# 5U locking rackmount drawer

**Who needs it and why**
- Technicians who look after 19-inch racks in studios and equipment rooms want tools, cables and manuals at the rack, out of sight and under key.
- The product is a storage drawer, five rack units high, that stays shut by itself and locks with a key.

**Use**
- Holds 20 kg and can be left fully open with that load.
- Clear space inside: at least 350 wide × 300 deep × 180 mm high. Opens at least 300 mm.
- Opens with two fingers, 20 N at most to release. Shuts with a push, without the key. Two keys.
- Someone may lean on the open, loaded drawer: 200 N from the side.
- Racks on castors get wheeled about. The unlocked drawer must stay shut with the rack leaning 10°.
- Ten openings a day for ten years, in dry rooms.
- The lock stops casual hands, not tools.

**Fit**
- EIA-310, 5U: panel 482.6 × 221.45 mm in a 222.25 mm space; fixing centres 465.1 across and 146.05 up; M6 or 10-32 screws; 450 mm clear between posts.
- Front posts only. It goes in and comes out from the front, with the neighbouring units left in place.
- At most 430 mm behind the posts' front face and 20 mm ahead of it with the key out, so that cabinet doors shut.
- 12 kg at most, empty, for one person to fit.

**Looks**
- At home among black brushed-metal equipment fronts. No fasteners showing on the drawer's front.

**Business**
- 3,000 a year. Factory cost up to 80 US dollars.
- We are a general metalwork firm with cutting, pressing, folding, machining, welding and finishing. Outside suppliers cover castings, extrusions, mouldings, rubber, springs, print and catalogue hardware.

**Design reasoning**

**What hangs on the front posts**

Everything hangs from four screws at the front, so I start with the drawer right out. I take the moving part as 5 kg, under half of what I may spend, so 25 kg hangs with its middle some 173 mm ahead of the ears. That is 25 × 9.81 × 0.173 = 42 N m. Over screw rows 146 mm apart it makes 290 N, or 145 N on each upper screw. The lean from the side is the other hard case: 200 N at the front, about 360 mm ahead of the posts, is 72 N m trying to skew whatever holds the slides.

Slides fixed straight to the rack would need rear posts, and there are none. So a fixed sleeve carries the slides and a box runs out of it. The sleeve has a top, two sides and two ears, and is open below, which saves a sheet and leaves the height to the box. An open-bottomed sleeve skews easily, so I close its rear with a welded 1 mm back. This costs about 0.75 kg and holds the sides square.

The sleeve is 1.5 mm S235. If 50 mm of ear height works beside each upper screw, 145 N at 13.6 mm from the sleeve's side gives 105 MPa. In 1 mm sheet the same sum gives 236 MPa, which is yield. In 2 mm the sleeve's 0.37 m² gains 1.5 kg and takes the whole drawer from 10.8 to 12.3 kg, over the limit.

**Slides set the depth and the width**

Sliding strips would be cheaper, but with 25 kg and 36,500 openings I want balls. Three-quarter extension slides 356 mm long would open only 267 mm, so they must be full extension. A 305 mm pair would leave about 298 mm of clear depth behind the latch and lock, just short. A 406 mm pair would make the sleeve about 437 mm deep, too much. The 356 mm pair gives a 387 mm sleeve. I estimate that the stock slide 35 mm high carries only about 19 kg under so wide a box, so I take the 45 mm one, in the catalogue at 45 kg.

These slides want a side gap of 12.7 mm, +0.8/-0. I draw 13.2 mm on bare metal, which leaves about 13.06 mm after coating. The sleeve is 438 mm wide. Its screws point outward, and over their ends it measures 448.6 mm, inside the 450 mm between posts. The box is then 405.6 mm wide. The slides lie on ledges folded in from the sleeve's sides, so their height needs no measuring. The sleeve's screw holes are slots 6.5 mm long, to set the shut front 1 mm from the ears.

**Folding a deep box**

At 3,000 a year, press tools at, say, 60,000 dollars would put 20 dollars on each drawer of the first year, a quarter of the cost aim. So all the sheet parts are cut flat and folded on the brake.

A box folded from one blank, ends included, would be over 200 mm deep and would strike our brake's ram on the last folds. I fold floor and sides as a channel in 1 mm DC01 and spot weld separate front and rear walls to it. The channel needs raised seats for the slides and the front wall needs a lanced tongue, so these two go on the turret, which does the forming along with the holes. Sleeve, back, rear wall and faceplate are laser-cut. The steel is powder coated after welding.

The seats stand out 1.5 mm. This lets the rear wall's 1 mm tabs pass behind the slides, and sinks the slide nuts partly into the wall.

**A front with nothing showing**

The faceplate is 5052 aluminium, 2.3 mm, grained along its width and anodised black. The same plate in painted steel would add about 1.2 kg, all the mass I have left, and hide the grain. Four M4 studs, welded to its back by capacitor discharge, leave the face unmarked and go through the inner front wall to nuts inside the box. A fold along its lower edge lies under the box's floor and sets its height. The plate measures 444.5 × 220.45 mm, covers the sleeve's edges and can be unbolted.

**One lip for latch and lock**

A bar handle with room for fingers would stand more than 20 mm out, so the pull is a pocket. A friction catch would hold the drawer on a leaning rack only by being stiff to open: 25 × 9.81 × sin 10° = 43 N. I choose a sprung bolt that the same fingers release. An 8 mm lip folded down from the sleeve's top is the keeper for both latch and lock.

Two fingers press the pocket down 5.5 mm, and the bolt's nose, which laps the lip by 4 mm, passes 1.5 mm below it. The cut-out in the faceplate guides the pull and stops it at both ends. The spring is 0.8 mm stainless wire, 9 mm outside, with seven active coils. Its rate is 70,000 × 0.8⁴ / (8 × 8.2³ × 7) = 0.93 N/mm. Pressed from 27 mm free to 20 mm it gives 6.5 N, and 11.6 N at full stroke. On shutting, the lip runs up a 33° ramp on the nose and pushes the bolt down.

The pull is moulded in ABS and the bolt in acetal, which slides dry on the coated wall. Both are shaped for plain two-part moulds, again for cost.

The lock is a stock cam lock with two keys, 54 mm to the right of the latch. Turned up, its cam laps the lip by 5 mm; turned sideways, it clears it. The cam passes 2.4 mm behind the lip, and the latch lets the drawer creep out by 1.3 mm at most, so a latched drawer can always be locked.

**Putting it together**

1. Weld the two end walls to the box and the back into the sleeve; coat both.
2. Screw the outer rails into the sleeve. Their screw heads are 1.5 mm high, under a middle rail that leaves 2.2 mm.
3. Push the faceplate on, put the lock through both plates, then tighten the stud nuts and the lock's nut. Screw the inner rails to the box.
4. Stand the spring on its tongue, slide the bolt down over it, push the pull in from the front and join the two with two tapping screws. Fit the cam.
5. Feed the drawer in, set the 1 mm gap in the slots, tighten the outside nuts and stick the label on. The gap has to be set before the sleeve goes into the rack, as those nuts are then out of reach.

**Check against the brief**

- Rack fit: met by the panel, 482.6 × 221.45 mm. Between the posts 448.6 mm leaves only 0.7 mm a side, which isn't shown to be enough until the tolerances of the folds and the screws' length are added up.
- Depth: met. 385.5 mm behind the posts' face, and 10.3 mm ahead of it at the lock.
- Clear space: met. 395 mm between the slide screws' ends, 348 mm behind the lock, 205 mm high.
- Opening: met, 356 mm.
- 20 kg right out: to be tested. I rate the drawer at 22.7 kg. At that load I estimate that the flat floor sags 2 mm, or 3.4 mm with everything in the middle. It has 4.1 mm above the next unit, less about 0.5 mm of play in the screws. The faceplate's fold has only 1.8 mm, less the same play.
- 200 N from the side: to be tested. For 250 N with the rated load I expect the ear to yield locally beside its upper screw and keep a set of about 0.03 mm. I still have to work the ear out at 200 N; if it yields there too, it needs a doubling plate beside that screw. The thin box and the slides are not yet shown to take the push without a set.
- Shut at 10°: to be tested. The nose sees 43 N, about 5 MPa at most in the nose itself; it also levers on the bolt's two screws, 43 mm below.
- Release force: 11.6 N from the spring; friction comes on top, so to be tested against 20 N.
- Push to shut without the key, two keys: met. The ramp begins 2.4 mm below the lip's edge, and the lock comes with both keys.
- Ten years' use: to be tested.
- Fitting and removal from the front: met if the 0.7 mm a side holds. The slides' levers free the box, then four rack screws free the sleeve.
- Mass: met, 10.8 kg.
- Looks: met. Only pull and lock show on the drawer's front.
- Casual hands: not yet shown. With the latch pressed down, the cam alone takes a hand's pull, and its bending has to be calculated before release. A 2 mm cam behind an 8 mm lip will not resist a lever.
- Cost: not costed. Parts and hours must be priced against the 80 dollars. Folded sheet without press tools, stock slides and lock, and simple moulds serve it.

design.py (build123d, millimetres) builds the pieces and their assembly, and ends with product, the parts list, where each made piece names the folder of its shop programs. Its other words: bodies: what moves as one, the first standing still; joins: how the copies of a body hold; joints: a tree, each at 0 in the pose drawn; after: joints that move first; holds_by: the pair that keeps a setting, or hand, or load; stops: copies that meet at the end of a range; springs: their two ends; order: each copy with the way it comes from, and how far; show: about six seconds of the product at work; stands: false if it is held, hung or bolted down; mounted: what a wall, door or bench holds; comes_out: pulls right out; slack: loose by nature, but captive; in_place: wound, tied or threaded where it sits; carries: the load of its use; yearly: how many are made in a year; spec: the ratings, loads, sizes and flows of such a product; aside: pushed off its place meanwhile; tools: tool points with their payload.

FILE: design.py
"""5U locking rackmount drawer: a steel sleeve, a box on ball slides, a slam latch and a cam lock."""
from math import cos, radians, sin, tan

from build123d import *


SIDES = (-1, 1)

# Sleeve. Every bend made on the brake has an inside radius of one thickness.
PANEL_W, PANEL_H = 482.6, 221.45  # EIA-310 panel, 5U
RACK_SLOTS = (465.1, 146.05)  # EIA-310 hole centres, across and up
RACK_SLOT = (10.5, 7)  # for M6 or 10-32
SLEEVE_T, SLEEVE_W, SLEEVE_D = 1.5, 438, 387
LIP_W, LIP_H = 428, 8  # the front lip is the keeper of latch and lock
RETURN_W = 12.5  # folded in as a ledge for the slides
BACK_T, BACK_LAP = 1, 22  # the back keeps the sleeve square; it is welded to flanges of top and sides
BACK_LIP_W = SLEEVE_W - 2 * (BACK_LAP + SLEEVE_T)  # the top's flange, between those of the sides
BACK_FOOT = (400, 12)  # a flange stiffens the back's lower edge and spares the hands
PIN_HOLE, PINS_APART = 3.2, (412, 160)  # pins through back and flanges set the sleeve's width for welding
TOP_SLOT, TOP_SLOTS_APART, TOP_SLOT_Y = (10, 5), 384, 368
CORNER_R = 1
LABEL_W, LABEL_D, LABEL_T, LABEL_R, LABEL_Y = 38, 12.5, 0.2, 3, 10
OPEN = 112
SHUT_GAP = 1  # between faceplate and ears

# Ball slides, 14 inch, for the standard side gap of 12.7 +0.8/-0
SLIDE_L, SLIDE_T, RAIL_T, RAIL_R, BALL_D = 356, 12.7, 1.2, 2, 3.5
SLIDE_GAP = SLIDE_T + 0.5  # on bare metal, so 13.06 once both seats are coated
CABINET_RAIL_H, MIDDLE_RAIL_H, DRAWER_RAIL_H = 45, 37.4, 29.8
BALL_Z = 7.6  # from the cabinet rail's back
SLIDE_Y = 23  # front end of the cabinet rails
SLIDE_Z = SLEEVE_T + CABINET_RAIL_H / 2
CABINET_HOLES, DRAWER_HOLES = (37, 165, 325), (35, 175, 315)  # from the front end
CABINET_SCREWS = CABINET_HOLES[::2]
M4, M4_HOLE, SCREW_L = 4, 4.5, 8
SLIDE_SLOT = (M4_HOLE + 2, M4_HOLE)  # under the sleeve's nuts; they set the shut drawer's depth
SCREW_HEAD = (8, 1.5)  # low, so that the middle rail passes over it

# Drawer: y = 0 is the back of the faceplate
FACE_W, FACE_T = 444.5, 2.3  # the faceplate laps over lip and ears; its brushed grain is not drawn
FACE_LOW = 1  # the drawer runs this far above the sleeve's lower edge, clear of the unit below
FLOOR_Z, BOX_TOP = FACE_LOW + FACE_T, 211
BOX_T, BOX_D = 1, 368
PAD_D, PAD_H = 14, 1.5  # embossed seats of the slides
BOX_W = SLEEVE_W - 2 * (SLEEVE_T + SLIDE_GAP + PAD_H)
PAD_YS = [SHUT_GAP + SLIDE_Y + y for y in DRAWER_HOLES]
BOX_FRONT, BOX_BACK = BOX_T, BOX_D - 2 * BOX_T  # the sides butt on the front wall, and end at the rear wall's bends
FLOOR_NOTCH, CORNER_Z = 2, FLOOR_Z + 3 * BOX_T  # the floor and its bends stand back from the faceplate's fold
RIM_W, RIM_R = 11, 3  # top flanges
LAP = 20  # reach of the welded flanges and of the faceplate's fold under the floor
FOOT_W = 394  # flanges along the end walls
WING_Z = (25, 180)  # side flanges of the front wall; above and below them it laps the sides' edges as their stop
WING_RELIEF = (9, 2)
WING_RELIEFS = [(s * BOX_W / 2, z + way * WING_RELIEF[1] / 2) for s in SIDES for z, way in zip(WING_Z, SIDES)]
TAB_H, TAB_ZS = 25, (20, 106, 192)  # tabs of the rear wall
SIDE_SLOT, SIDE_SLOT_AT = (18, 5), (10, 193)  # the box hangs by these to be coated
STUDS = [(x, z) for x in (-185, 185) for z in (30, 195)]  # welded to the faceplate's back
STUD_L, STUD_FLANGE, WASHER = 8, (5.5, 1), (12, 6.4, 1.6)  # ISO 13918 PT and ISO 7089
STUD_SLOT = (7, 6.2)  # upright: the studs' flanges set the faceplate sideways, its fold sets its height
FOLD_RELIEF = 0.6  # a slit keeps each end of the fold from tearing
WALL_RELIEF = 0.5  # the front wall stands back from latch and lock, which the faceplate alone locates

# Latch: x across, y up from the pocket's middle, z into the drawer from the back of the bezel
LATCH_Z = 187.5
BEZEL_W, BEZEL_H, BEZEL_T, BEZEL_R, BEZEL_DROP = 51, 47.5, 3, 6, 4.5
POCKET_W, POCKET_H, POCKET_D = 39.5, 22.5, 15
RIDGE_R, RIDGE_Z = 1.5, 3
WALL, DRAFT, BLEND, PLAY, STROKE = 2, 1, 0.5, 0.25, 5.5
DOOR_T, DOOR_PLAY = FACE_T + BOX_T, 0.3  # play on each face, coats included
COLLAR_W, COLLAR_TOP = POCKET_W + 2 * WALL, POCKET_H / 2 + WALL
LUG_D, LUG_Y, PILOT_D, LATCH_HOLE = 6.5, -15, 2.4, 3.4
LUG_XS = (LUG_D / 2 - COLLAR_W / 2, COLLAR_W / 2 - LUG_D / 2)
COLLAR_BOTTOM = LUG_Y - LUG_D / 2
CUT_OUT = (COLLAR_W + 2 * PLAY, COLLAR_TOP - COLLAR_BOTTOM + STROKE)
CUT_OUT_Z = LATCH_Z + COLLAR_TOP - CUT_OUT[1] / 2
BOLT_FRONT, BOLT_BACK = DOOR_T + 2 * DOOR_PLAY, POCKET_D + WALL
NOSE_W, NOSE_T, NOSE_LAP, NOSE_RAMP, CATCH_PLAY = 22, 1.5, 4, 33, 1
NOSE_TIP = PANEL_H - LIP_H + NOSE_LAP - LATCH_Z
NOSE_FRONT, NOSE_ROOT = DOOR_PLAY + FACE_T + SHUT_GAP + SLEEVE_T + CATCH_PLAY, 20.5  # behind the lip
SPRING_D, SPRING_WIRE, SPRING_COILS, SPRING_L, SPRING_FREE = 9, 0.8, 7, 20, 27
SPRING_TOP = COLLAR_BOTTOM - PLAY - WALL
SEAT_Z, SEAT_W, SEAT_REACH = LATCH_Z + SPRING_TOP - SPRING_L, SPRING_D + 1, 11.5  # the whole end coil stands on the seat
SOCKET_W, SOCKET_L = SEAT_W + 1.5, SPRING_FREE - WALL
SPRING_Y = (BOLT_FRONT + POCKET_D) / 2 - DOOR_PLAY - FACE_T  # in the middle of its socket

# Cam lock: z out from the faceplate
LOCK_X = 54
LOCK_HOLE, LOCK_HOLE_FLAT = 19.2, 16.2  # the standard 3/4 inch hole with two flats
TRIM_D, TRIM_H, HEAD_D, HEAD_H, CAP_D = 26, 2, 21.5, 5.5, 16  # stepped bezel and the plug's face
BARREL_D, BARREL_FLAT, BARREL_L, PLUG_D, LOCK_NUT_AF, LOCK_NUT_H = 19, 16, 16, 13, 22, 3
CAM_L, CAM_W, CAM_T, CAM_STEP = 31, 16, 2, 15
CAM_OFFSET = 9  # the cam passes 2.4 behind the lip, and the latch lets the drawer out by 1.3
CAM_ROOT, CAM_SQUARE, CAM_SCREW_L = -BARREL_L - 0.2, 7, 5
KEY_T, BLADE_W, BLADE_L, NECK_W = 2, 7, 16, 10
BOW_W, BOW_H, BOW_Z, EYE_D, EYE_Z = 21.5, 19.5, 13.5, 4.5, 19
BOW_RIM, BOW_SINK = 1.2, 0.15  # coined border
RING_R, RING_WIRE, RING_LEAN = 8, 1, 45

LOW = (Align.CENTER, Align.CENTER, Align.MIN)
HIGH = (Align.CENTER, Align.CENTER, Align.MAX)


def folded(t, *corners, inside=1):
    """Section of a bent sheet, through the corners of its middle line; the inside radius is in thicknesses."""
    with BuildSketch() as section:
        with BuildLine():
            FilletPolyline(*corners, radius=(inside + 0.5) * t)
        trace(line_width=t)
    return section.sketch


def band(left, right, low, high, mode=Mode.ADD):
    """A rectangle between its four sides."""
    with Locations(((left + right) / 2, (low + high) / 2)):
        Rectangle(right - left, high - low, mode=mode)


def ear_outline():
    """The flat of the right rack ear, seen from the front."""
    with BuildSketch() as ear:
        band(SLEEVE_W / 2 + SLEEVE_T, PANEL_W / 2, 0, PANEL_H)
        fillet(ear.vertices().group_by(Axis.X)[-1], CORNER_R)
        with Locations(*[(RACK_SLOTS[0] / 2, (PANEL_H + s * RACK_SLOTS[1]) / 2) for s in SIDES]):
            SlotOverall(*RACK_SLOT, mode=Mode.SUBTRACT)
    return ear.sketch


def pin_holes():
    """Holes that the sleeve's rear flanges share with its back, seen from the front."""
    with BuildSketch() as holes:
        with Locations((0, PANEL_H / 2)), GridLocations(*PINS_APART, 2, 2):
            Circle(PIN_HOLE / 2)
    return holes.sketch


def back_outline():
    """The sleeve's back, clear of the bends round it."""
    with BuildSketch() as back:
        with Locations((0, PANEL_H / 2)):
            RectangleRounded(SLEEVE_W - 6 * SLEEVE_T, PANEL_H - 6 * SLEEVE_T, CORNER_R)
        add(pin_holes(), mode=Mode.SUBTRACT)
    return back.sketch


def front_openings(relief=0):
    """Cut-outs for latch and lock, seen from the front. The latch stops on both ends of the faceplate's."""
    with BuildSketch() as holes:
        with Locations((LOCK_X, LATCH_Z)):
            Circle(LOCK_HOLE / 2 + relief)
            Rectangle(2 * LOCK_HOLE, LOCK_HOLE_FLAT + 2 * relief, mode=Mode.INTERSECT)
        with Locations((0, CUT_OUT_Z)):
            RectangleRounded(*[size + 2 * relief for size in CUT_OUT], CORNER_R)
    return holes.sketch


def face_outline():
    """The faceplate's flat front, with the reliefs beside its fold."""
    with BuildSketch() as face:
        band(-FACE_W / 2, FACE_W / 2, FACE_LOW, PANEL_H)
        fillet(face.vertices(), CORNER_R)
        band(-BOX_W / 2, BOX_W / 2, FACE_LOW, FLOOR_Z + FACE_T, Mode.SUBTRACT)
        with Locations(*[(s * (BOX_W + FOLD_RELIEF) / 2, FACE_LOW) for s in SIDES]):
            SlotOverall(5 * FACE_T, FOLD_RELIEF, rotation=90, mode=Mode.SUBTRACT)
        add(front_openings(), mode=Mode.SUBTRACT)
    return face.sketch


def make_sleeve():
    t = SLEEVE_T
    x, top, inner, rear = (SLEEVE_W - t) / 2, PANEL_H - t / 2, SLEEVE_W / 2 - RETURN_W, SLEEVE_D - t / 2
    with BuildPart() as sleeve:
        with BuildSketch(Plane.XY.offset(3 * t)):  # the ears' bends and the rear flanges, relieved at both ends
            add(folded(t, (x, 3 * t), (x, t / 2), (x + 2 * t, t / 2)))
            add(folded(t, (x, SLEEVE_D - 3 * t), (x, rear), (SLEEVE_W / 2 - BACK_LAP, rear)))
        extrude(amount=PANEL_H - 6 * t)
        with BuildSketch(Plane.XZ):
            add(ear_outline())
        extrude(amount=-t)
        mirror(about=Plane.YZ)
        with BuildSketch(Plane.XZ.offset(-2 * t)):  # top, sides and returns
            add(folded(t, (-inner, t / 2), (-x, t / 2), (-x, top), (x, top), (x, t / 2), (inner, t / 2)))
        extrude(amount=4 * t - SLEEVE_D)
        with BuildSketch(Plane.YZ):  # lip
            add(folded(t, (3 * t, top), (t / 2, top), (t / 2, PANEL_H - LIP_H)))
        extrude(amount=LIP_W / 2, both=True)
        with BuildSketch(Plane.YZ):  # rear flange of the top
            add(folded(t, (SLEEVE_D - 3 * t, top), (rear, top), (rear, PANEL_H - BACK_LAP)))
        extrude(amount=BACK_LIP_W / 2, both=True)
        with BuildSketch(Plane.XY.offset(PANEL_H)):
            with Locations(*[(s * TOP_SLOTS_APART / 2, TOP_SLOT_Y) for s in SIDES]):
                SlotOverall(*TOP_SLOT, rotation=90)
        extrude(amount=-t, mode=Mode.SUBTRACT)
        with BuildSketch(Plane.YZ):
            with Locations(*[(SLIDE_Y + y, SLIDE_Z) for y in CABINET_SCREWS]):
                SlotOverall(*SLIDE_SLOT)
        extrude(amount=SLEEVE_W, both=True, mode=Mode.SUBTRACT)
        with BuildSketch(Plane.XZ.offset(-SLEEVE_D)):
            add(pin_holes())
        extrude(amount=t, mode=Mode.SUBTRACT)
    return sleeve.part


def make_sleeve_back():
    t, edge = BACK_T, 3 * SLEEVE_T
    with BuildPart() as back:
        with BuildSketch(Plane.XZ):
            add(back_outline())
        extrude(amount=t)
        with BuildSketch(Plane.YZ):  # foot
            add(folded(t, (-t / 2, edge + t), (-t / 2, edge - 1.5 * t), (-BACK_FOOT[1], edge - 1.5 * t)))
        extrude(amount=BACK_FOOT[0] / 2, both=True)
    return back.part


def make_label():
    with BuildPart() as label:
        with BuildSketch():
            RectangleRounded(LABEL_W, LABEL_D, LABEL_R)
        extrude(amount=LABEL_T)
    return label.part


def make_drawer_box():
    t = BOX_T
    x, rim, floor, top = (BOX_W - t) / 2, BOX_W / 2 - t + RIM_W, FLOOR_Z + t / 2, BOX_TOP - t / 2
    with BuildPart() as box:
        with BuildSketch(Plane.XZ.offset(-BOX_FRONT)):
            add(folded(t, (-rim, top), (-x, top), (-x, floor), (x, floor), (x, top), (rim, top)))
        extrude(amount=BOX_FRONT - BOX_BACK)
        fillet(box.edges().filter_by(Axis.Z).filter_by(lambda e: abs(e.center().X) > BOX_W / 2 + t), RIM_R)
        for wall, mode in ((BOX_W / 2, Mode.ADD), (BOX_W / 2 - t, Mode.SUBTRACT)):  # pads
            with Locations(*[Location((s * wall, y, SLIDE_Z), (0, s * 90, 0)) for s in SIDES for y in PAD_YS]):
                Cone(PAD_D / 2 + PAD_H, PAD_D / 2, PAD_H, align=LOW, mode=mode)
        with BuildSketch(Plane.YZ):
            with Locations(*[(y, SLIDE_Z) for y in PAD_YS]):
                Circle(M4_HOLE / 2)
            with Locations(SIDE_SLOT_AT):
                SlotOverall(*SIDE_SLOT, rotation=90)
            band(0, BOX_FRONT + FLOOR_NOTCH, 0, CORNER_Z)
        extrude(amount=BOX_W, both=True, mode=Mode.SUBTRACT)
    return box.part


def make_front_wall():
    t = BOX_T
    x, foot, seat = BOX_W / 2 - 1.5 * t, FLOOR_Z + 1.5 * t, SEAT_Z - t / 2
    with BuildPart() as wall:
        with BuildSketch(Plane.XY.offset(WING_Z[0])):  # side flanges
            add(folded(t, (x - 2 * t, t / 2), (x, t / 2), (x, LAP)))
        extrude(amount=WING_Z[1] - WING_Z[0])
        mirror(about=Plane.YZ)
        with BuildSketch(Plane.XZ):
            band(-BOX_W / 2, BOX_W / 2, CORNER_Z, BOX_TOP)
            band(-BOX_W / 2, BOX_W / 2, *WING_Z, Mode.SUBTRACT)
            band(3 * t - BOX_W / 2, BOX_W / 2 - 3 * t, *WING_Z)
            with Locations(*WING_RELIEFS):
                SlotOverall(*WING_RELIEF, mode=Mode.SUBTRACT)
            with Locations(*STUDS):
                SlotOverall(*STUD_SLOT, rotation=90, mode=Mode.SUBTRACT)
            band(-SEAT_W / 2, SEAT_W / 2, SEAT_Z - SEAT_REACH, SEAT_Z + t / 4, Mode.SUBTRACT)
            add(front_openings(WALL_RELIEF), mode=Mode.SUBTRACT)
        extrude(amount=-t)
        with BuildSketch(Plane.YZ):  # floor flange
            add(folded(t, (t / 2, foot + 2 * t), (t / 2, foot), (LAP, foot)))
        extrude(amount=FOOT_W / 2, both=True)
        with BuildSketch(Plane.YZ):  # lanced seat of the latch spring
            add(folded(t, (t / 2, SEAT_Z + t), (t / 2, seat), (SEAT_REACH, seat), inside=0.25))
        extrude(amount=SEAT_W / 2, both=True)
    return wall.part


def make_rear_wall():
    t = BOX_T
    x, y, foot, top = (BOX_W + t) / 2, BOX_D - t / 2, FLOOR_Z - t / 2, BOX_TOP - t / 2
    with BuildPart() as wall:
        with BuildSketch(*[Plane.XY.offset(z) for z in TAB_ZS]):  # tabs round the sides
            add(folded(t, (x - 2 * t, y), (x, y), (x, BOX_D - LAP)))
        extrude(amount=TAB_H / 2, both=True)
        mirror(about=Plane.YZ)
        with BuildSketch(Plane.XZ.offset(-BOX_D)):
            band(t - BOX_W / 2, BOX_W / 2 - t, FLOOR_Z + t, BOX_TOP - 2 * t)
        extrude(amount=t)
        with BuildSketch(Plane.YZ):  # flange under the floor, and top flange
            add(folded(t, (BOX_D - LAP, foot), (y, foot), (y, top), (BOX_D - t + RIM_W, top)))
        extrude(amount=FOOT_W / 2, both=True)
    return wall.part


def make_faceplate():
    t = FACE_T
    with BuildPart() as face:
        with BuildSketch(Plane.XZ):
            add(face_outline())
        extrude(amount=t)
        with BuildSketch(Plane.YZ):  # fold under the floor
            add(folded(t, (-t / 2, FLOOR_Z + 2 * t), (-t / 2, FLOOR_Z - t / 2), (LAP, FLOOR_Z - t / 2)))
        extrude(amount=BOX_W / 2, both=True)
    return face.part


def make_latch_pull():
    with BuildPart() as pull:
        with BuildSketch():  # bezel
            with Locations((0, -BEZEL_DROP)):
                RectangleRounded(BEZEL_W, BEZEL_H, BEZEL_R)
        extrude(amount=-BEZEL_T)
        draft(pull.faces().filter_by(Axis.Z, reverse=True), Plane.XY, -DRAFT)
        fillet(pull.edges().group_by(Axis.Z)[0], WALL)
        with BuildSketch() as collar:  # runs in the cut-out, with two screw lugs below
            band(-COLLAR_W / 2, COLLAR_W / 2, COLLAR_BOTTOM, COLLAR_TOP)
            band(LUG_D - COLLAR_W / 2, COLLAR_W / 2 - LUG_D, COLLAR_BOTTOM, -COLLAR_TOP, Mode.SUBTRACT)
            fillet(collar.vertices(), WALL)
        extrude(amount=POCKET_D, taper=DRAFT)
        fillet(pull.edges().group_by(Axis.Z)[-1], BLEND)
        fillet(pull.faces().filter_by(Plane.XY).sort_by(Axis.Z)[1].inner_wires().edges(), BLEND)
        with BuildSketch(Plane.XY.offset(RIDGE_Z)):  # finger pocket
            RectangleRounded(POCKET_W, POCKET_H, 0.6)
        extrude(amount=POCKET_D, both=True, taper=-DRAFT, mode=Mode.SUBTRACT)
        with BuildSketch(Plane.YZ):  # the fingers pull on this ridge
            with Locations((-POCKET_H / 2, RIDGE_Z)):
                Circle(RIDGE_R)
        extrude(amount=(POCKET_W + WALL) / 2, both=True)
        fillet(pull.edges(Select.NEW), BLEND)
        with Locations(*[(x, LUG_Y, POCKET_D) for x in LUG_XS]):
            Cone(PILOT_D / 2 - 0.15, PILOT_D / 2, POCKET_D, align=HIGH, mode=Mode.SUBTRACT)
    return pull.part


def bolt_sockets(wall=0):
    """The bolt's sockets for the pull and for the spring; with a wall, the outside round them.
    The spring's is open below: the bolt slides down over the standing spring, and encloses it before it presses."""
    side, spring = COLLAR_W / 2 + PLAY + wall, SOCKET_W / 2 + wall
    with BuildSketch() as sockets:
        band(-side, side, COLLAR_BOTTOM - PLAY - wall, COLLAR_TOP + PLAY + wall)
        band(-spring, spring, SPRING_TOP - SOCKET_L - (wall or 4 * WALL), SPRING_TOP + 0.1 + wall)
        fillet(sockets.vertices(), 1 + wall / 2)
    return sockets.sketch


def make_latch_bolt():
    front, roof, land = Plane.XY.offset(BOLT_FRONT), COLLAR_TOP + PLAY + WALL, NOSE_FRONT + 1
    with BuildPart() as bolt:
        with BuildSketch(front) as body:
            add(bolt_sockets(WALL))
            band(-NOSE_W / 2, NOSE_W / 2, 0, NOSE_TIP)
            fillet(body.vertices().filter_by(lambda v: v.Y > 0 and abs(v.X) < NOSE_W / 2 + 0.1), 1)
        extrude(amount=BOLT_BACK - BOLT_FRONT, taper=DRAFT)
        with BuildSketch(front):  # flange that slides on the front wall
            add(bolt_sockets(3 * WALL))
        extrude(amount=WALL, taper=DRAFT)
        fillet(bolt.edges().filter_by(lambda e: abs(e.center().Z - BOLT_FRONT - WALL) < 0.01 and e.is_interior), BLEND)
        with BuildSketch(Plane.XY.offset(NOSE_FRONT + NOSE_T)):  # the nose is cored out to three ribs
            with Locations((0, roof)), GridLocations((NOSE_W - WALL) / 2, 0, 2, 1):
                RectangleRounded((NOSE_W - 3 * WALL) / 2, NOSE_TIP, 1, align=(Align.CENTER, Align.MIN))
        extrude(amount=POCKET_D, taper=-DRAFT / 2, mode=Mode.SUBTRACT)
        fillet(bolt.edges().filter_by(lambda e: abs(e.center().Z - NOSE_FRONT - NOSE_T) < 0.01 and e.is_interior), BLEND)
        with BuildSketch(Plane.YZ):  # the ramp, and the step that catches the lip
            Polygon((NOSE_TIP, land), (NOSE_TIP, BOLT_BACK), (NOSE_TIP - (BOLT_BACK - land) * tan(radians(NOSE_RAMP)), BOLT_BACK), align=None)
            Polygon((NOSE_ROOT, BOLT_FRONT), (NOSE_TIP, BOLT_FRONT), (NOSE_TIP, NOSE_FRONT), (NOSE_ROOT + 3, NOSE_FRONT), align=None)
        extrude(amount=NOSE_W, both=True, mode=Mode.SUBTRACT)
        with BuildSketch(front):
            add(bolt_sockets())
        extrude(amount=POCKET_D - BOLT_FRONT, taper=DRAFT, mode=Mode.SUBTRACT)
        fillet(bolt.faces().filter_by(Plane.XY).group_by(Axis.Z)[-2].edges(), BLEND)
        with Locations(*[(x, LUG_Y, BOLT_BACK) for x in LUG_XS]):
            Hole(LATCH_HOLE / 2)
    return bolt.part


def make_latch_spring():
    with BuildPart() as spring:
        Cylinder(SPRING_D / 2, SPRING_L, align=LOW)
        Cylinder(SPRING_D / 2 - SPRING_WIRE, SPRING_L, align=LOW, mode=Mode.SUBTRACT)
    return spring.part


def rail(height, web, lip, turned, length):
    """A slide's channel, from its front end back along -x; its edges turn in over the balls."""
    with BuildPart() as channel:
        with BuildSketch(Plane.YZ):
            low, high = sorted((web, lip))
            band(-height / 2, height / 2, low, high)
            band(RAIL_T - height / 2, height / 2 - RAIL_T, low + RAIL_T, high - RAIL_T, Mode.SUBTRACT)
            with Locations((0, lip)):
                Rectangle(height - 2 * (RAIL_T + turned), 2 * RAIL_T, mode=Mode.SUBTRACT)
        extrude(amount=-length)
        fillet(channel.edges().filter_by(Axis.X).group_by(Axis.Z)[0 if web < lip else -1], RAIL_R)
    return channel.part


def ball_rows(outer, inner, at):
    """Places of the two rows of balls between rails of these heights."""
    return Locations(*[Location((-at * SLIDE_L, s * (outer + inner - 2 * RAIL_T) / 4, BALL_Z), (0, 90, 0)) for s in SIDES])


def make_cabinet_rail():
    with BuildPart() as part:
        add(rail(CABINET_RAIL_H, 0, SLIDE_T - 1.8, 1.5, SLIDE_L))
        with ball_rows(CABINET_RAIL_H, MIDDLE_RAIL_H, 0.5):
            Cylinder(BALL_D / 2 + 0.05, SLIDE_L, mode=Mode.SUBTRACT)
        with Locations((RAIL_T / 2 - SLIDE_L, 0)):  # rear stop
            Box(RAIL_T, CABINET_RAIL_H / 3, SLIDE_T, align=LOW)
        with Locations(*[(-x, 0) for x in CABINET_HOLES]):
            Hole(M4_HOLE / 2)
    return part.part

def make_middle_rail():
    with BuildPart() as part:
        add(rail(MIDDLE_RAIL_H, 3.4, SLIDE_T - 1.4, 1.5, SLIDE_L - RAIL_T))
        with Locations(*[(-x, 0) for x in CABINET_HOLES]):  # let the cabinet rail's screws through
            Hole(5)
        for rows in (ball_rows(CABINET_RAIL_H, MIDDLE_RAIL_H, 0.74), ball_rows(MIDDLE_RAIL_H, DRAWER_RAIL_H, 0.26)):
            with rows:
                Cylinder(BALL_D / 2, 0.44 * SLIDE_L)
    return part.part


def make_drawer_rail():
    with BuildPart() as part:
        add(rail(DRAWER_RAIL_H, SLIDE_GAP, 5.2, 0, SLIDE_L - RAIL_T))  # drawn deeper by the slide's side play and the coats
        with ball_rows(MIDDLE_RAIL_H, DRAWER_RAIL_H, 0.5):
            Cylinder(BALL_D / 2 + 0.05, SLIDE_L, mode=Mode.SUBTRACT)
        with Locations(*[(-x, 0) for x in DRAWER_HOLES]):
            Hole(M4_HOLE / 2)
    return part.part


def make_lock_barrel():
    with BuildPart() as barrel:
        Cylinder(BARREL_D / 2, BARREL_L, align=HIGH)
        Box(BARREL_D, BARREL_FLAT, 2 * BARREL_L, mode=Mode.INTERSECT)
        for d, h in ((TRIM_D, TRIM_H), (HEAD_D, HEAD_H)):
            Cylinder(d / 2, h, align=LOW)
            fillet(barrel.edges().group_by(Axis.Z)[-1], 1.5)
        Hole(PLUG_D / 2 + 0.05)
        with Locations((0, 0, HEAD_H)):
            Cylinder(CAP_D / 2 + 0.2, 1.6, align=HIGH, mode=Mode.SUBTRACT)
    return barrel.part


def make_lock_plug():
    with BuildPart() as plug:
        with Locations((0, 0, HEAD_H)):
            Cylinder(PLUG_D / 2, HEAD_H - CAM_ROOT, align=HIGH)
            Cylinder(CAP_D / 2, 1.5, align=HIGH)
            Box(BLADE_W + 0.3, KEY_T + 0.3, BLADE_L, align=HIGH, mode=Mode.SUBTRACT)  # keyway
        with Locations((0, 0, CAM_ROOT)):  # the square that drives the cam
            Box(CAM_SQUARE, CAM_SQUARE, CAM_T - 0.1, align=HIGH)
        with Locations((0, 0, CAM_ROOT - CAM_T)):
            Cylinder(M4 / 2, CAM_SCREW_L + 1, align=LOW, mode=Mode.SUBTRACT)
    return plug.part


def make_lock_cam():
    with BuildPart() as cam:
        with BuildSketch(Plane.XZ):  # cranked forward to the lip
            add(folded(CAM_T, (-CAM_W / 2, 0), (CAM_STEP, 0), (CAM_STEP, CAM_OFFSET), (CAM_L, CAM_OFFSET)))
        extrude(amount=CAM_W / 2, both=True)
        fillet(cam.edges().filter_by(Axis.Z).filter_by(lambda e: not 0 < e.center().X < CAM_L - 1), 5)
        Box(CAM_SQUARE + 0.1, CAM_SQUARE + 0.1, CAM_T, mode=Mode.SUBTRACT)
    return cam.part


def make_key():
    edge = BLADE_W / 2
    with BuildPart() as key:
        with BuildSketch(Plane.XZ) as outline:
            with Locations((0, BOW_Z)):
                Ellipse(BOW_W / 2, 0.75 * BOW_H)
                Ellipse(0.8 * BOW_W, BOW_H / 2, mode=Mode.INTERSECT)
            fillet(outline.vertices().filter_by(lambda v: abs(v.Y - BOW_Z) > 1 and abs(v.X) > 1), 3)
            panel = offset(outline.sketch, -BOW_RIM, mode=Mode.PRIVATE)
            band(-NECK_W / 2, NECK_W / 2, 0, BOW_Z)
            Polygon((-edge, 0), (-edge, -3.5), (-2, -5), (-2, -7), (-1, -8), (-1, 1.5 - BLADE_L), (0, -BLADE_L),
                    (edge - 1, -BLADE_L), (edge, 1.5 - BLADE_L), (edge, 0), align=None)  # blade, cut for the wafers
            with Locations((0, EYE_Z)):
                Circle(EYE_D / 2, mode=Mode.SUBTRACT)
        extrude(amount=KEY_T / 2, both=True)
        with BuildSketch(Plane.XZ.offset(KEY_T / 2), Plane.XZ.offset(BOW_SINK - KEY_T / 2)):
            add(panel)
        extrude(amount=-BOW_SINK, mode=Mode.SUBTRACT)
        with Locations((1.2, KEY_T / 2 - 0.3, 5)):  # groove along the blade
            Box(1, 0.6, 2 * BLADE_L, align=HIGH, mode=Mode.SUBTRACT)
    return key.part


def make_key_ring():
    pitch, turns = RING_WIRE + 0.05, 1.35
    with BuildPart() as ring:
        with BuildLine():
            coil = Helix(pitch, pitch * turns, RING_R, center=(0, 0, -pitch * turns / 2))
        with BuildSketch(Plane(coil @ 0, z_dir=coil % 0)):
            Circle(RING_WIRE / 2)
        sweep(is_frenet=True)
    return ring.part


def make_nut(d, flats, height, flange=0):
    with BuildPart() as nut:
        with BuildSketch():
            RegularPolygon(flats / 2, 6, major_radius=False)
        extrude(amount=height)
        Cone(0.475 * flats + 1.7 * height, 0.475 * flats, height, align=LOW, mode=Mode.INTERSECT)
        if flange:
            Cylinder(flange / 2, 0.8, align=LOW)
            with Locations((0, 0, 0.8)):
                Cone(flange / 2, flats / 2, 0.7, align=LOW)
        Hole(d / 2)
    return nut.part


def make_screw(d, length, head_d, head_h):
    with BuildPart() as screw:
        Cylinder(head_d / 2, head_h, align=LOW)
        fillet(screw.edges().group_by(Axis.Z)[-1], 0.8 * head_h)
        with BuildSketch(Plane.XY.offset(head_h)):
            RegularPolygon(0.31 * d, 6, major_radius=False)
        extrude(amount=-0.6 * head_h, mode=Mode.SUBTRACT)
        Cylinder(d / 2, length, align=HIGH)
        chamfer(screw.edges().group_by(Axis.Z)[0], 0.12 * d)
    return screw.part


def make_stud():
    with BuildPart() as stud:
        Cylinder(STUD_FLANGE[0] / 2, STUD_FLANGE[1], align=LOW)
        chamfer(stud.edges().group_by(Axis.Z)[-1], 0.25)
        Cylinder(M4 / 2, STUD_L, align=LOW)
        chamfer(stud.edges().group_by(Axis.Z)[-1], 0.1 * M4)
    return stud.part


def make_washer():  # passes over the stud's flange, and keeps the nut off its unthreaded neck
    with BuildPart() as washer:
        Cylinder(WASHER[0] / 2, WASHER[2], align=LOW)
        Hole(WASHER[1] / 2)
    return washer.part


FRONT_Y = -OPEN - SHUT_GAP - FACE_T  # the faceplate's front
EYE_Y = FRONT_Y - HEAD_H - EYE_Z
RING_AT = Vector(LOCK_X, EYE_Y + 0.4 - RING_R * cos(radians(RING_LEAN)), LATCH_Z - RING_R * sin(radians(RING_LEAN)))

if __name__ == "__main__":
    drawer = Pos(0, -OPEN - SHUT_GAP, 0)
    latch = Location((0, FRONT_Y - DOOR_PLAY, LATCH_Z), (90, 180, 0))
    lock = Location((LOCK_X, FRONT_Y, LATCH_Z), (90, 0, 0))
    slides = [Plane((s * (SLEEVE_W / 2 - SLEEVE_T), SLIDE_Y, SLIDE_Z), x_dir=(0, -1, 0), z_dir=(-s, 0, 0)).location for s in SIDES]
    flip = Rot(180, 0, 0)
    sleeve_seats = [slide * Pos(-x, 0, RAIL_T) for slide in slides for x in CABINET_SCREWS]
    box_seats = [slide * Pos(OPEN - x, 0, SLIDE_GAP - RAIL_T) * flip for slide in slides for x in DRAWER_HOLES]
    stud_seats = [drawer * Location((x, 0, z), (-90, 0, 0)) for x, z in STUDS]
    cabinet_rail, middle_rail, drawer_rail = make_cabinet_rail(), make_middle_rail(), make_drawer_rail()
    screw, latch_screw = make_screw(M4, SCREW_L, *SCREW_HEAD), make_screw(2.9, 9.5, 5.6, 2.2)
    nut, stud, washer, key = make_nut(M4, 7, 4.6, flange=10), make_stud(), make_washer(), make_key()
    assembly = Compound(children=[
        Pos(0, 0, 0) * make_sleeve(),  # Sleeve-1
        Pos(0, SLEEVE_D - SLEEVE_T, 0) * make_sleeve_back(),  # Sleeve back-1
        Pos(0, LABEL_Y, PANEL_H) * make_label(),  # Label-1
        drawer * make_drawer_box(),  # Drawer box-1
        drawer * make_front_wall(),  # Front wall-1
        drawer * make_rear_wall(),  # Rear wall-1
        drawer * make_faceplate(),  # Faceplate-1
        *[slide * cabinet_rail for slide in slides],  # Cabinet rail
        *[slide * Pos(OPEN / 2, 0, 0) * middle_rail for slide in slides],  # Middle rail
        *[slide * Pos(OPEN, 0, 0) * drawer_rail for slide in slides],  # Drawer rail
        *[seat * screw for seat in sleeve_seats + box_seats],  # Slide screw
        *[seat * flip * Pos(0, 0, RAIL_T + SLEEVE_T) * nut for seat in sleeve_seats],  # Flange nut
        *[seat * flip * Pos(0, 0, RAIL_T + BOX_T) * nut for seat in box_seats],  # Flange nut
        *[seat * Pos(0, 0, BOX_T + WASHER[2]) * nut for seat in stud_seats],  # Flange nut
        *[seat * stud for seat in stud_seats],  # Weld stud
        *[seat * Pos(0, 0, BOX_T) * washer for seat in stud_seats],  # Washer
        latch * make_latch_pull(),  # Latch pull-1
        latch * make_latch_bolt(),  # Latch bolt-1
        drawer * Pos(0, SPRING_Y, SEAT_Z) * make_latch_spring(),  # Latch spring-1
        *[latch * Pos(x, LUG_Y, BOLT_BACK) * latch_screw for x in LUG_XS],  # Latch screw
        lock * make_lock_barrel(),  # Lock barrel-1
        lock * Pos(0, 0, -DOOR_T) * flip * make_nut(BARREL_D, LOCK_NUT_AF, LOCK_NUT_H),  # Lock nut-1
        lock * make_lock_plug(),  # Lock plug-1
        lock * Pos(0, 0, CAM_ROOT - CAM_T / 2) * make_lock_cam(),  # Lock cam-1
        lock * Pos(0, 0, CAM_ROOT - CAM_T) * flip * make_screw(M4, CAM_SCREW_L, 10, 2.2),  # Cam screw-1
        lock * Pos(0, 0, HEAD_H) * key,  # Key-1
        Pos(RING_AT) * Rot(0, 90, 0) * Rot(0, 0, 15) * make_key_ring(),  # Key ring-1
        Pos(RING_AT) * Pos(0, 0, -RING_R - EYE_D / 2 + RING_WIRE * 0.6 - EYE_Z) * Rot(0, 0, 180) * key,  # Key-2
    ])


def copies(name, first, last):
    return [f"{name}-{n}" for n in range(first, last + 1)]


SLIDE = "ball-bearing drawer slide 45 x 356, full extension, with end stops and release lever, 45 kg"
LOCK = f"cam lock 19 x 16, cam {CAM_L}, offset {CAM_OFFSET}, 2 keys, keyed alike"
SHUT, FULL = -OPEN / 2, (SLIDE_L - OPEN) / 2  # each stage of the slides takes half the travel
STAGES, RAIL_X = ("left rail", "right rail", "drawer"), (BOX_W + SLIDE_GAP) / 2 + PAD_H
OUT, UP = [0, -1, 0], [0, 0, 1]
RATED_KG = 22.7
SPRING_AT = [0, SPRING_Y - OPEN - SHUT_GAP]
TURNED = {"lock": 90, "ring": 98, "spare": -45}

product = {
    "name": "5U locking rackmount drawer",
    "yearly": 3000,
    "pieces": {
        "Sleeve": {"folder": "sleeve", "material": "mild steel S235", "finish": "#34383b paint"},
        "Sleeve back": {"folder": "sleeve_back", "material": "steel DC01", "finish": "#34383b paint"},
        "Drawer box": {"folder": "drawer_box", "material": "steel DC01", "finish": "#34383b paint"},
        "Front wall": {"folder": "front_wall", "material": "steel DC01", "finish": "#34383b paint"},
        "Rear wall": {"folder": "rear_wall", "material": "steel DC01", "finish": "#34383b paint"},
        "Faceplate": {"folder": "faceplate", "material": "aluminium 5052-H32", "finish": "#43484c anodised"},
        "Latch pull": {"folder": "latch_pull", "material": "ABS", "finish": "#2b2e30 plastic"},
        "Latch bolt": {"folder": "latch_bolt", "material": "acetal (POM)", "finish": "black plastic"},
        "Latch spring": {"folder": "latch_spring", "material": "stainless steel 304", "finish": "stainless steel"},
        "Label": {"folder": "label", "material": "PET", "finish": "#c8cacc plastic"},
        "Cabinet rail": {"bought": SLIDE, "material": "zinc steel", "finish": "zinc steel", "grams": 190},
        "Middle rail": {"bought": SLIDE, "material": "zinc steel", "finish": "zinc steel", "grams": 180},
        "Drawer rail": {"bought": SLIDE, "material": "zinc steel", "finish": "zinc steel", "grams": 145},
        "Slide screw": {"bought": f"low-head socket screw M4x{SCREW_L}, head 8 x 1.5, zinc plated", "material": "steel, class 8.8", "finish": "zinc steel",
                        "grams": 1.2, "threads": [{"male": True, "d": M4, "pitch": 0.7, "from": [0, 0, 0], "to": [0, 0, -SCREW_L]}]},
        "Flange nut": {"bought": "serrated flange nut M4, class 8, zinc plated", "material": "steel, class 8", "finish": "zinc steel", "grams": 1.5,
                       "threads": [{"male": False, "d": M4, "pitch": 0.7, "from": [0, 0, 0], "to": [0, 0, 4.6]}]},
        "Weld stud": {"bought": f"weld stud M4 x {STUD_L}, ISO 13918 PT, aluminium AlMg3", "material": "aluminium 5052-H32", "finish": "#43484c anodised",
                      "grams": 0.3, "threads": [{"male": True, "d": M4, "pitch": 0.7, "from": [0, 0, 2], "to": [0, 0, STUD_L]}]},
        "Washer": {"bought": "ISO7089 M6"},
        "Latch screw": {"bought": "TAPPING 2.9x9.5"},
        "Lock barrel": {"bought": LOCK, "material": "zinc die-cast", "finish": "chrome", "grams": 22,
                        "threads": [{"male": True, "d": BARREL_D, "pitch": 1, "from": [0, 0, 0], "to": [0, 0, -BARREL_L]}]},
        "Lock nut": {"bought": LOCK, "material": "zinc steel", "finish": "zinc steel", "grams": 3,
                     "threads": [{"male": False, "d": BARREL_D, "pitch": 1, "from": [0, 0, 0], "to": [0, 0, LOCK_NUT_H]}]},
        "Lock plug": {"bought": LOCK, "material": "zinc die-cast", "finish": "chrome", "grams": 17,
                      "threads": [{"male": False, "d": M4, "pitch": 0.7, "from": [0, 0, CAM_ROOT - CAM_T], "to": [0, 0, CAM_ROOT - CAM_T + CAM_SCREW_L + 1]}]},
        "Lock cam": {"bought": LOCK, "material": "zinc steel", "finish": "zinc steel", "grams": 12},
        "Cam screw": {"bought": LOCK, "material": "zinc steel", "finish": "zinc steel", "grams": 1.5,
                      "threads": [{"male": True, "d": M4, "pitch": 0.7, "from": [0, 0, 0], "to": [0, 0, -CAM_SCREW_L]}]},
        "Key": {"bought": LOCK, "material": "brass", "finish": "brass", "grams": 7},
        "Key ring": {"bought": "wire key ring 17 x 1", "material": "spring steel", "finish": "nickel", "grams": 0.4},
    },
    "bodies": {
        "sleeve": ["Sleeve-1"],
        "left rail": ["Middle rail-1"],
        "right rail": ["Middle rail-2"],
        "drawer": ["Drawer box-1", "Front wall-1", "Rear wall-1", "Faceplate-1", "Latch spring-1", "Lock barrel-1", "Lock nut-1",
                   *copies("Drawer rail", 1, 2), *copies("Slide screw", 5, 10), *copies("Flange nut", 5, 14),
                   *copies("Weld stud", 1, 4), *copies("Washer", 1, 4)],
        "latch": ["Latch pull-1", "Latch bolt-1", *copies("Latch screw", 1, 2)],
        "plug": ["Lock plug-1", "Lock cam-1", "Cam screw-1"],
        "key": ["Key-1"],
        "ring": ["Key ring-1"],
        "spare key": ["Key-2"],
    },
    "joins": [
        ["Sleeve back-1", "Sleeve-1", "weld"],  # spot welds
        ["Front wall-1", "Drawer box-1", "weld"],  # spot welds
        ["Rear wall-1", "Drawer box-1", "weld"],  # spot welds
        *[[stud, "Faceplate-1", "weld"] for stud in copies("Weld stud", 1, 4)],  # by capacitor discharge, which leaves the face unmarked
        ["Label-1", "Sleeve-1", "glue"],
    ],
    "joints": [
        {"name": "left rail", "type": "slide", "on": "sleeve", "moves": "left rail", "at": [-RAIL_X, SLIDE_Y, SLIDE_Z], "axis": OUT, "range": [SHUT, FULL]},
        {"name": "right rail", "type": "slide", "on": "sleeve", "moves": "right rail", "at": [RAIL_X, SLIDE_Y, SLIDE_Z], "axis": OUT, "range": [SHUT, FULL],
         "after": {"left rail": FULL}},
        # The latch holds the drawer only when shut, and on shutting the lip itself presses it down by the ramp
        {"name": "drawer", "type": "slide", "on": "left rail", "moves": "drawer", "at": [0, SLIDE_Y, SLIDE_Z], "axis": OUT, "range": [SHUT, FULL],
         "after": {"latch": STROKE, "left rail": SHUT, "right rail": SHUT}, "holds_by": ["Latch bolt-1", "Sleeve-1"]},
        {"name": "latch", "type": "slide", "on": "drawer", "moves": "latch", "at": [0, FRONT_Y, LATCH_Z], "axis": [0, 0, -1], "range": [0, STROKE]},
        {"name": "lock", "type": "hinge", "on": "drawer", "moves": "plug", "at": [LOCK_X, FRONT_Y, LATCH_Z], "axis": OUT, "range": [0, 90],
         "holds_by": ["Lock plug-1", "Lock barrel-1"]},
        {"name": "key", "type": "slide", "on": "plug", "moves": "key", "at": [LOCK_X, FRONT_Y, LATCH_Z], "axis": OUT, "range": [0, BLADE_L], "comes_out": True},
        # Ring and spare key are loose links that swing every way
        {"name": "ring", "type": "hinge", "on": "key", "moves": "ring", "at": [LOCK_X, EYE_Y, LATCH_Z], "axis": [-1, 1, -2.4], "slack": True},
        {"name": "spare", "type": "hinge", "on": "ring", "moves": "spare key", "at": RING_AT, "axis": [1, 0, 0], "slack": True},
    ],
    "stops": [  # the slides' outer stops and release levers, and the lock's stops, are inside those units and undrawn
        {"joint": "latch", "at": 0, "between": ["Latch pull-1", "Faceplate-1"]},
        {"joint": "latch", "at": STROKE, "between": ["Latch pull-1", "Faceplate-1"]},
        {"joint": "left rail", "at": SHUT, "between": ["Middle rail-1", "Cabinet rail-1"]},
        {"joint": "right rail", "at": SHUT, "between": ["Middle rail-2", "Cabinet rail-2"]},
        {"joint": "drawer", "at": SHUT, "between": ["Drawer rail-1", "Cabinet rail-1"]},
    ],
    "springs": [{"copy": "Latch spring-1", "from": ["drawer", [*SPRING_AT, SEAT_Z]], "to": ["latch", [*SPRING_AT, SEAT_Z + SPRING_L]]}],
    "order": [
        {"put": ["Sleeve-1"]},
        {"put": ["Sleeve back-1"], "from": [0, 0, -1], "travel": PANEL_H},
        {"put": ["Cabinet rail-1", "Middle rail-1"], "from": OUT, "travel": SLEEVE_D},
        {"put": ["Cabinet rail-2", "Middle rail-2"], "from": OUT, "travel": SLEEVE_D},
        {"put": copies("Slide screw", 1, 2), "from": [1, 0, 0], "travel": 30, "aside": {"Middle rail-1": [0, -SHUT, 0]}},
        {"put": copies("Slide screw", 3, 4), "from": [-1, 0, 0], "travel": 30, "aside": {"Middle rail-2": [0, -SHUT, 0]}},
        {"put": copies("Flange nut", 1, 2), "from": [-1, 0, 0], "travel": 30},
        {"put": copies("Flange nut", 3, 4), "from": [1, 0, 0], "travel": 30},
        {"group": "drawer", "steps": [
            {"put": ["Drawer box-1"]},
            {"put": ["Front wall-1"], "from": OUT, "travel": 30},
            {"put": ["Rear wall-1"], "from": [0, 1, 0], "travel": 30},
            {"group": "face", "steps": [{"put": ["Faceplate-1"]}, {"put": copies("Weld stud", 1, 4), "from": [0, 1, 0], "travel": 30}]},
            {"put": ["@face"], "from": OUT, "travel": 30},
            {"put": ["Lock barrel-1", "Lock plug-1"], "from": OUT, "travel": 30},  # through both plates, before any nut is tight
            {"put": copies("Washer", 1, 4), "from": [0, 1, 0], "travel": 30},
            {"put": copies("Flange nut", 11, 14), "from": [0, 1, 0], "travel": 30},
            {"put": ["Lock nut-1"], "from": [0, 1, 0], "travel": 30},
            {"put": ["Drawer rail-1"], "from": [-1, 0, 0], "travel": 30},
            {"put": ["Drawer rail-2"], "from": [1, 0, 0], "travel": 30},
            {"put": copies("Slide screw", 5, 7), "from": [-1, 0, 0], "travel": 30},
            {"put": copies("Slide screw", 8, 10), "from": [1, 0, 0], "travel": 30},
            {"put": copies("Flange nut", 5, 7), "from": [1, 0, 0], "travel": 30},
            {"put": copies("Flange nut", 8, 10), "from": [-1, 0, 0], "travel": 30},
            {"put": ["Latch spring-1"], "from": UP, "travel": 60},
            {"put": ["Latch bolt-1"], "from": UP, "travel": 80},  # down over the spring; the pull's collar then keeps it there
            {"put": ["Latch pull-1"], "from": OUT, "travel": 30},
            {"put": copies("Latch screw", 1, 2), "from": [0, 1, 0], "travel": 30},
            {"put": ["Lock cam-1"], "from": [0, 1, 0], "travel": 30},
            {"put": ["Cam screw-1"], "from": [0, 1, 0], "travel": 30},
        ]},
        {"put": ["@drawer"], "from": OUT, "travel": SLIDE_L},
        {"group": "keys", "steps": [{"put": ["Key-1"]}, {"put": ["Key-2"], "from": OUT, "travel": 30}, {"put": ["Key ring-1"], "in_place": "threaded"}]},
        {"put": ["@keys"], "from": OUT, "travel": 30},
        {"put": ["Label-1"], "from": UP, "travel": 30},
    ],
    "show": [
        {"move": dict.fromkeys(STAGES, SHUT + 6), "seconds": 0.8},
        {"move": dict.fromkeys(STAGES, SHUT + 1.8) | {"latch": NOSE_LAP + 0.3}, "seconds": 0.2},
        {"move": dict.fromkeys(STAGES, SHUT), "seconds": 0.1},
        {"move": {"latch": 0}, "seconds": 0.2},
        {"move": TURNED, "seconds": 0.8},
        {"move": dict.fromkeys(TURNED, 0), "seconds": 0.8},
        {"move": {"latch": STROKE}, "seconds": 0.4},
        {"move": dict.fromkeys(STAGES, FULL), "seconds": 1.6},
        {"move": {"latch": 0}, "seconds": 0.2},
        {"move": dict.fromkeys(STAGES, 0), "seconds": 1.1},
    ],
    "carries": [{"on": ["Drawer box-1"], "newtons": 9.81 * RATED_KG}],
    "stands": False,
    "mounted": ["Sleeve-1"],
    "spec": {
        "mates": [["Sleeve-1", "rack 19 5U"]],
        # The box comes out by hand, by the latch and the slides' levers; the sleeve then takes a driver for the rack's four screws
        "swap": {"pull": OUT, "grip": "Latch pull-1", "release": "latch", "tools": True},
        "size": [PANEL_W, None, PANEL_H],
        "grams": 10800,
        "rated_kg": RATED_KG,
        "loads": [{"on": "Drawer box-1", "newtons": 9.81 * RATED_KG, "way": [0, 0, -1]}, {"on": "Drawer box-1", "newtons": 250, "way": [1, 0, 0]},
                  {"joint": "latch", "newtons": 20}, {"joint": "lock", "newton_metres": 1}],
    },
}
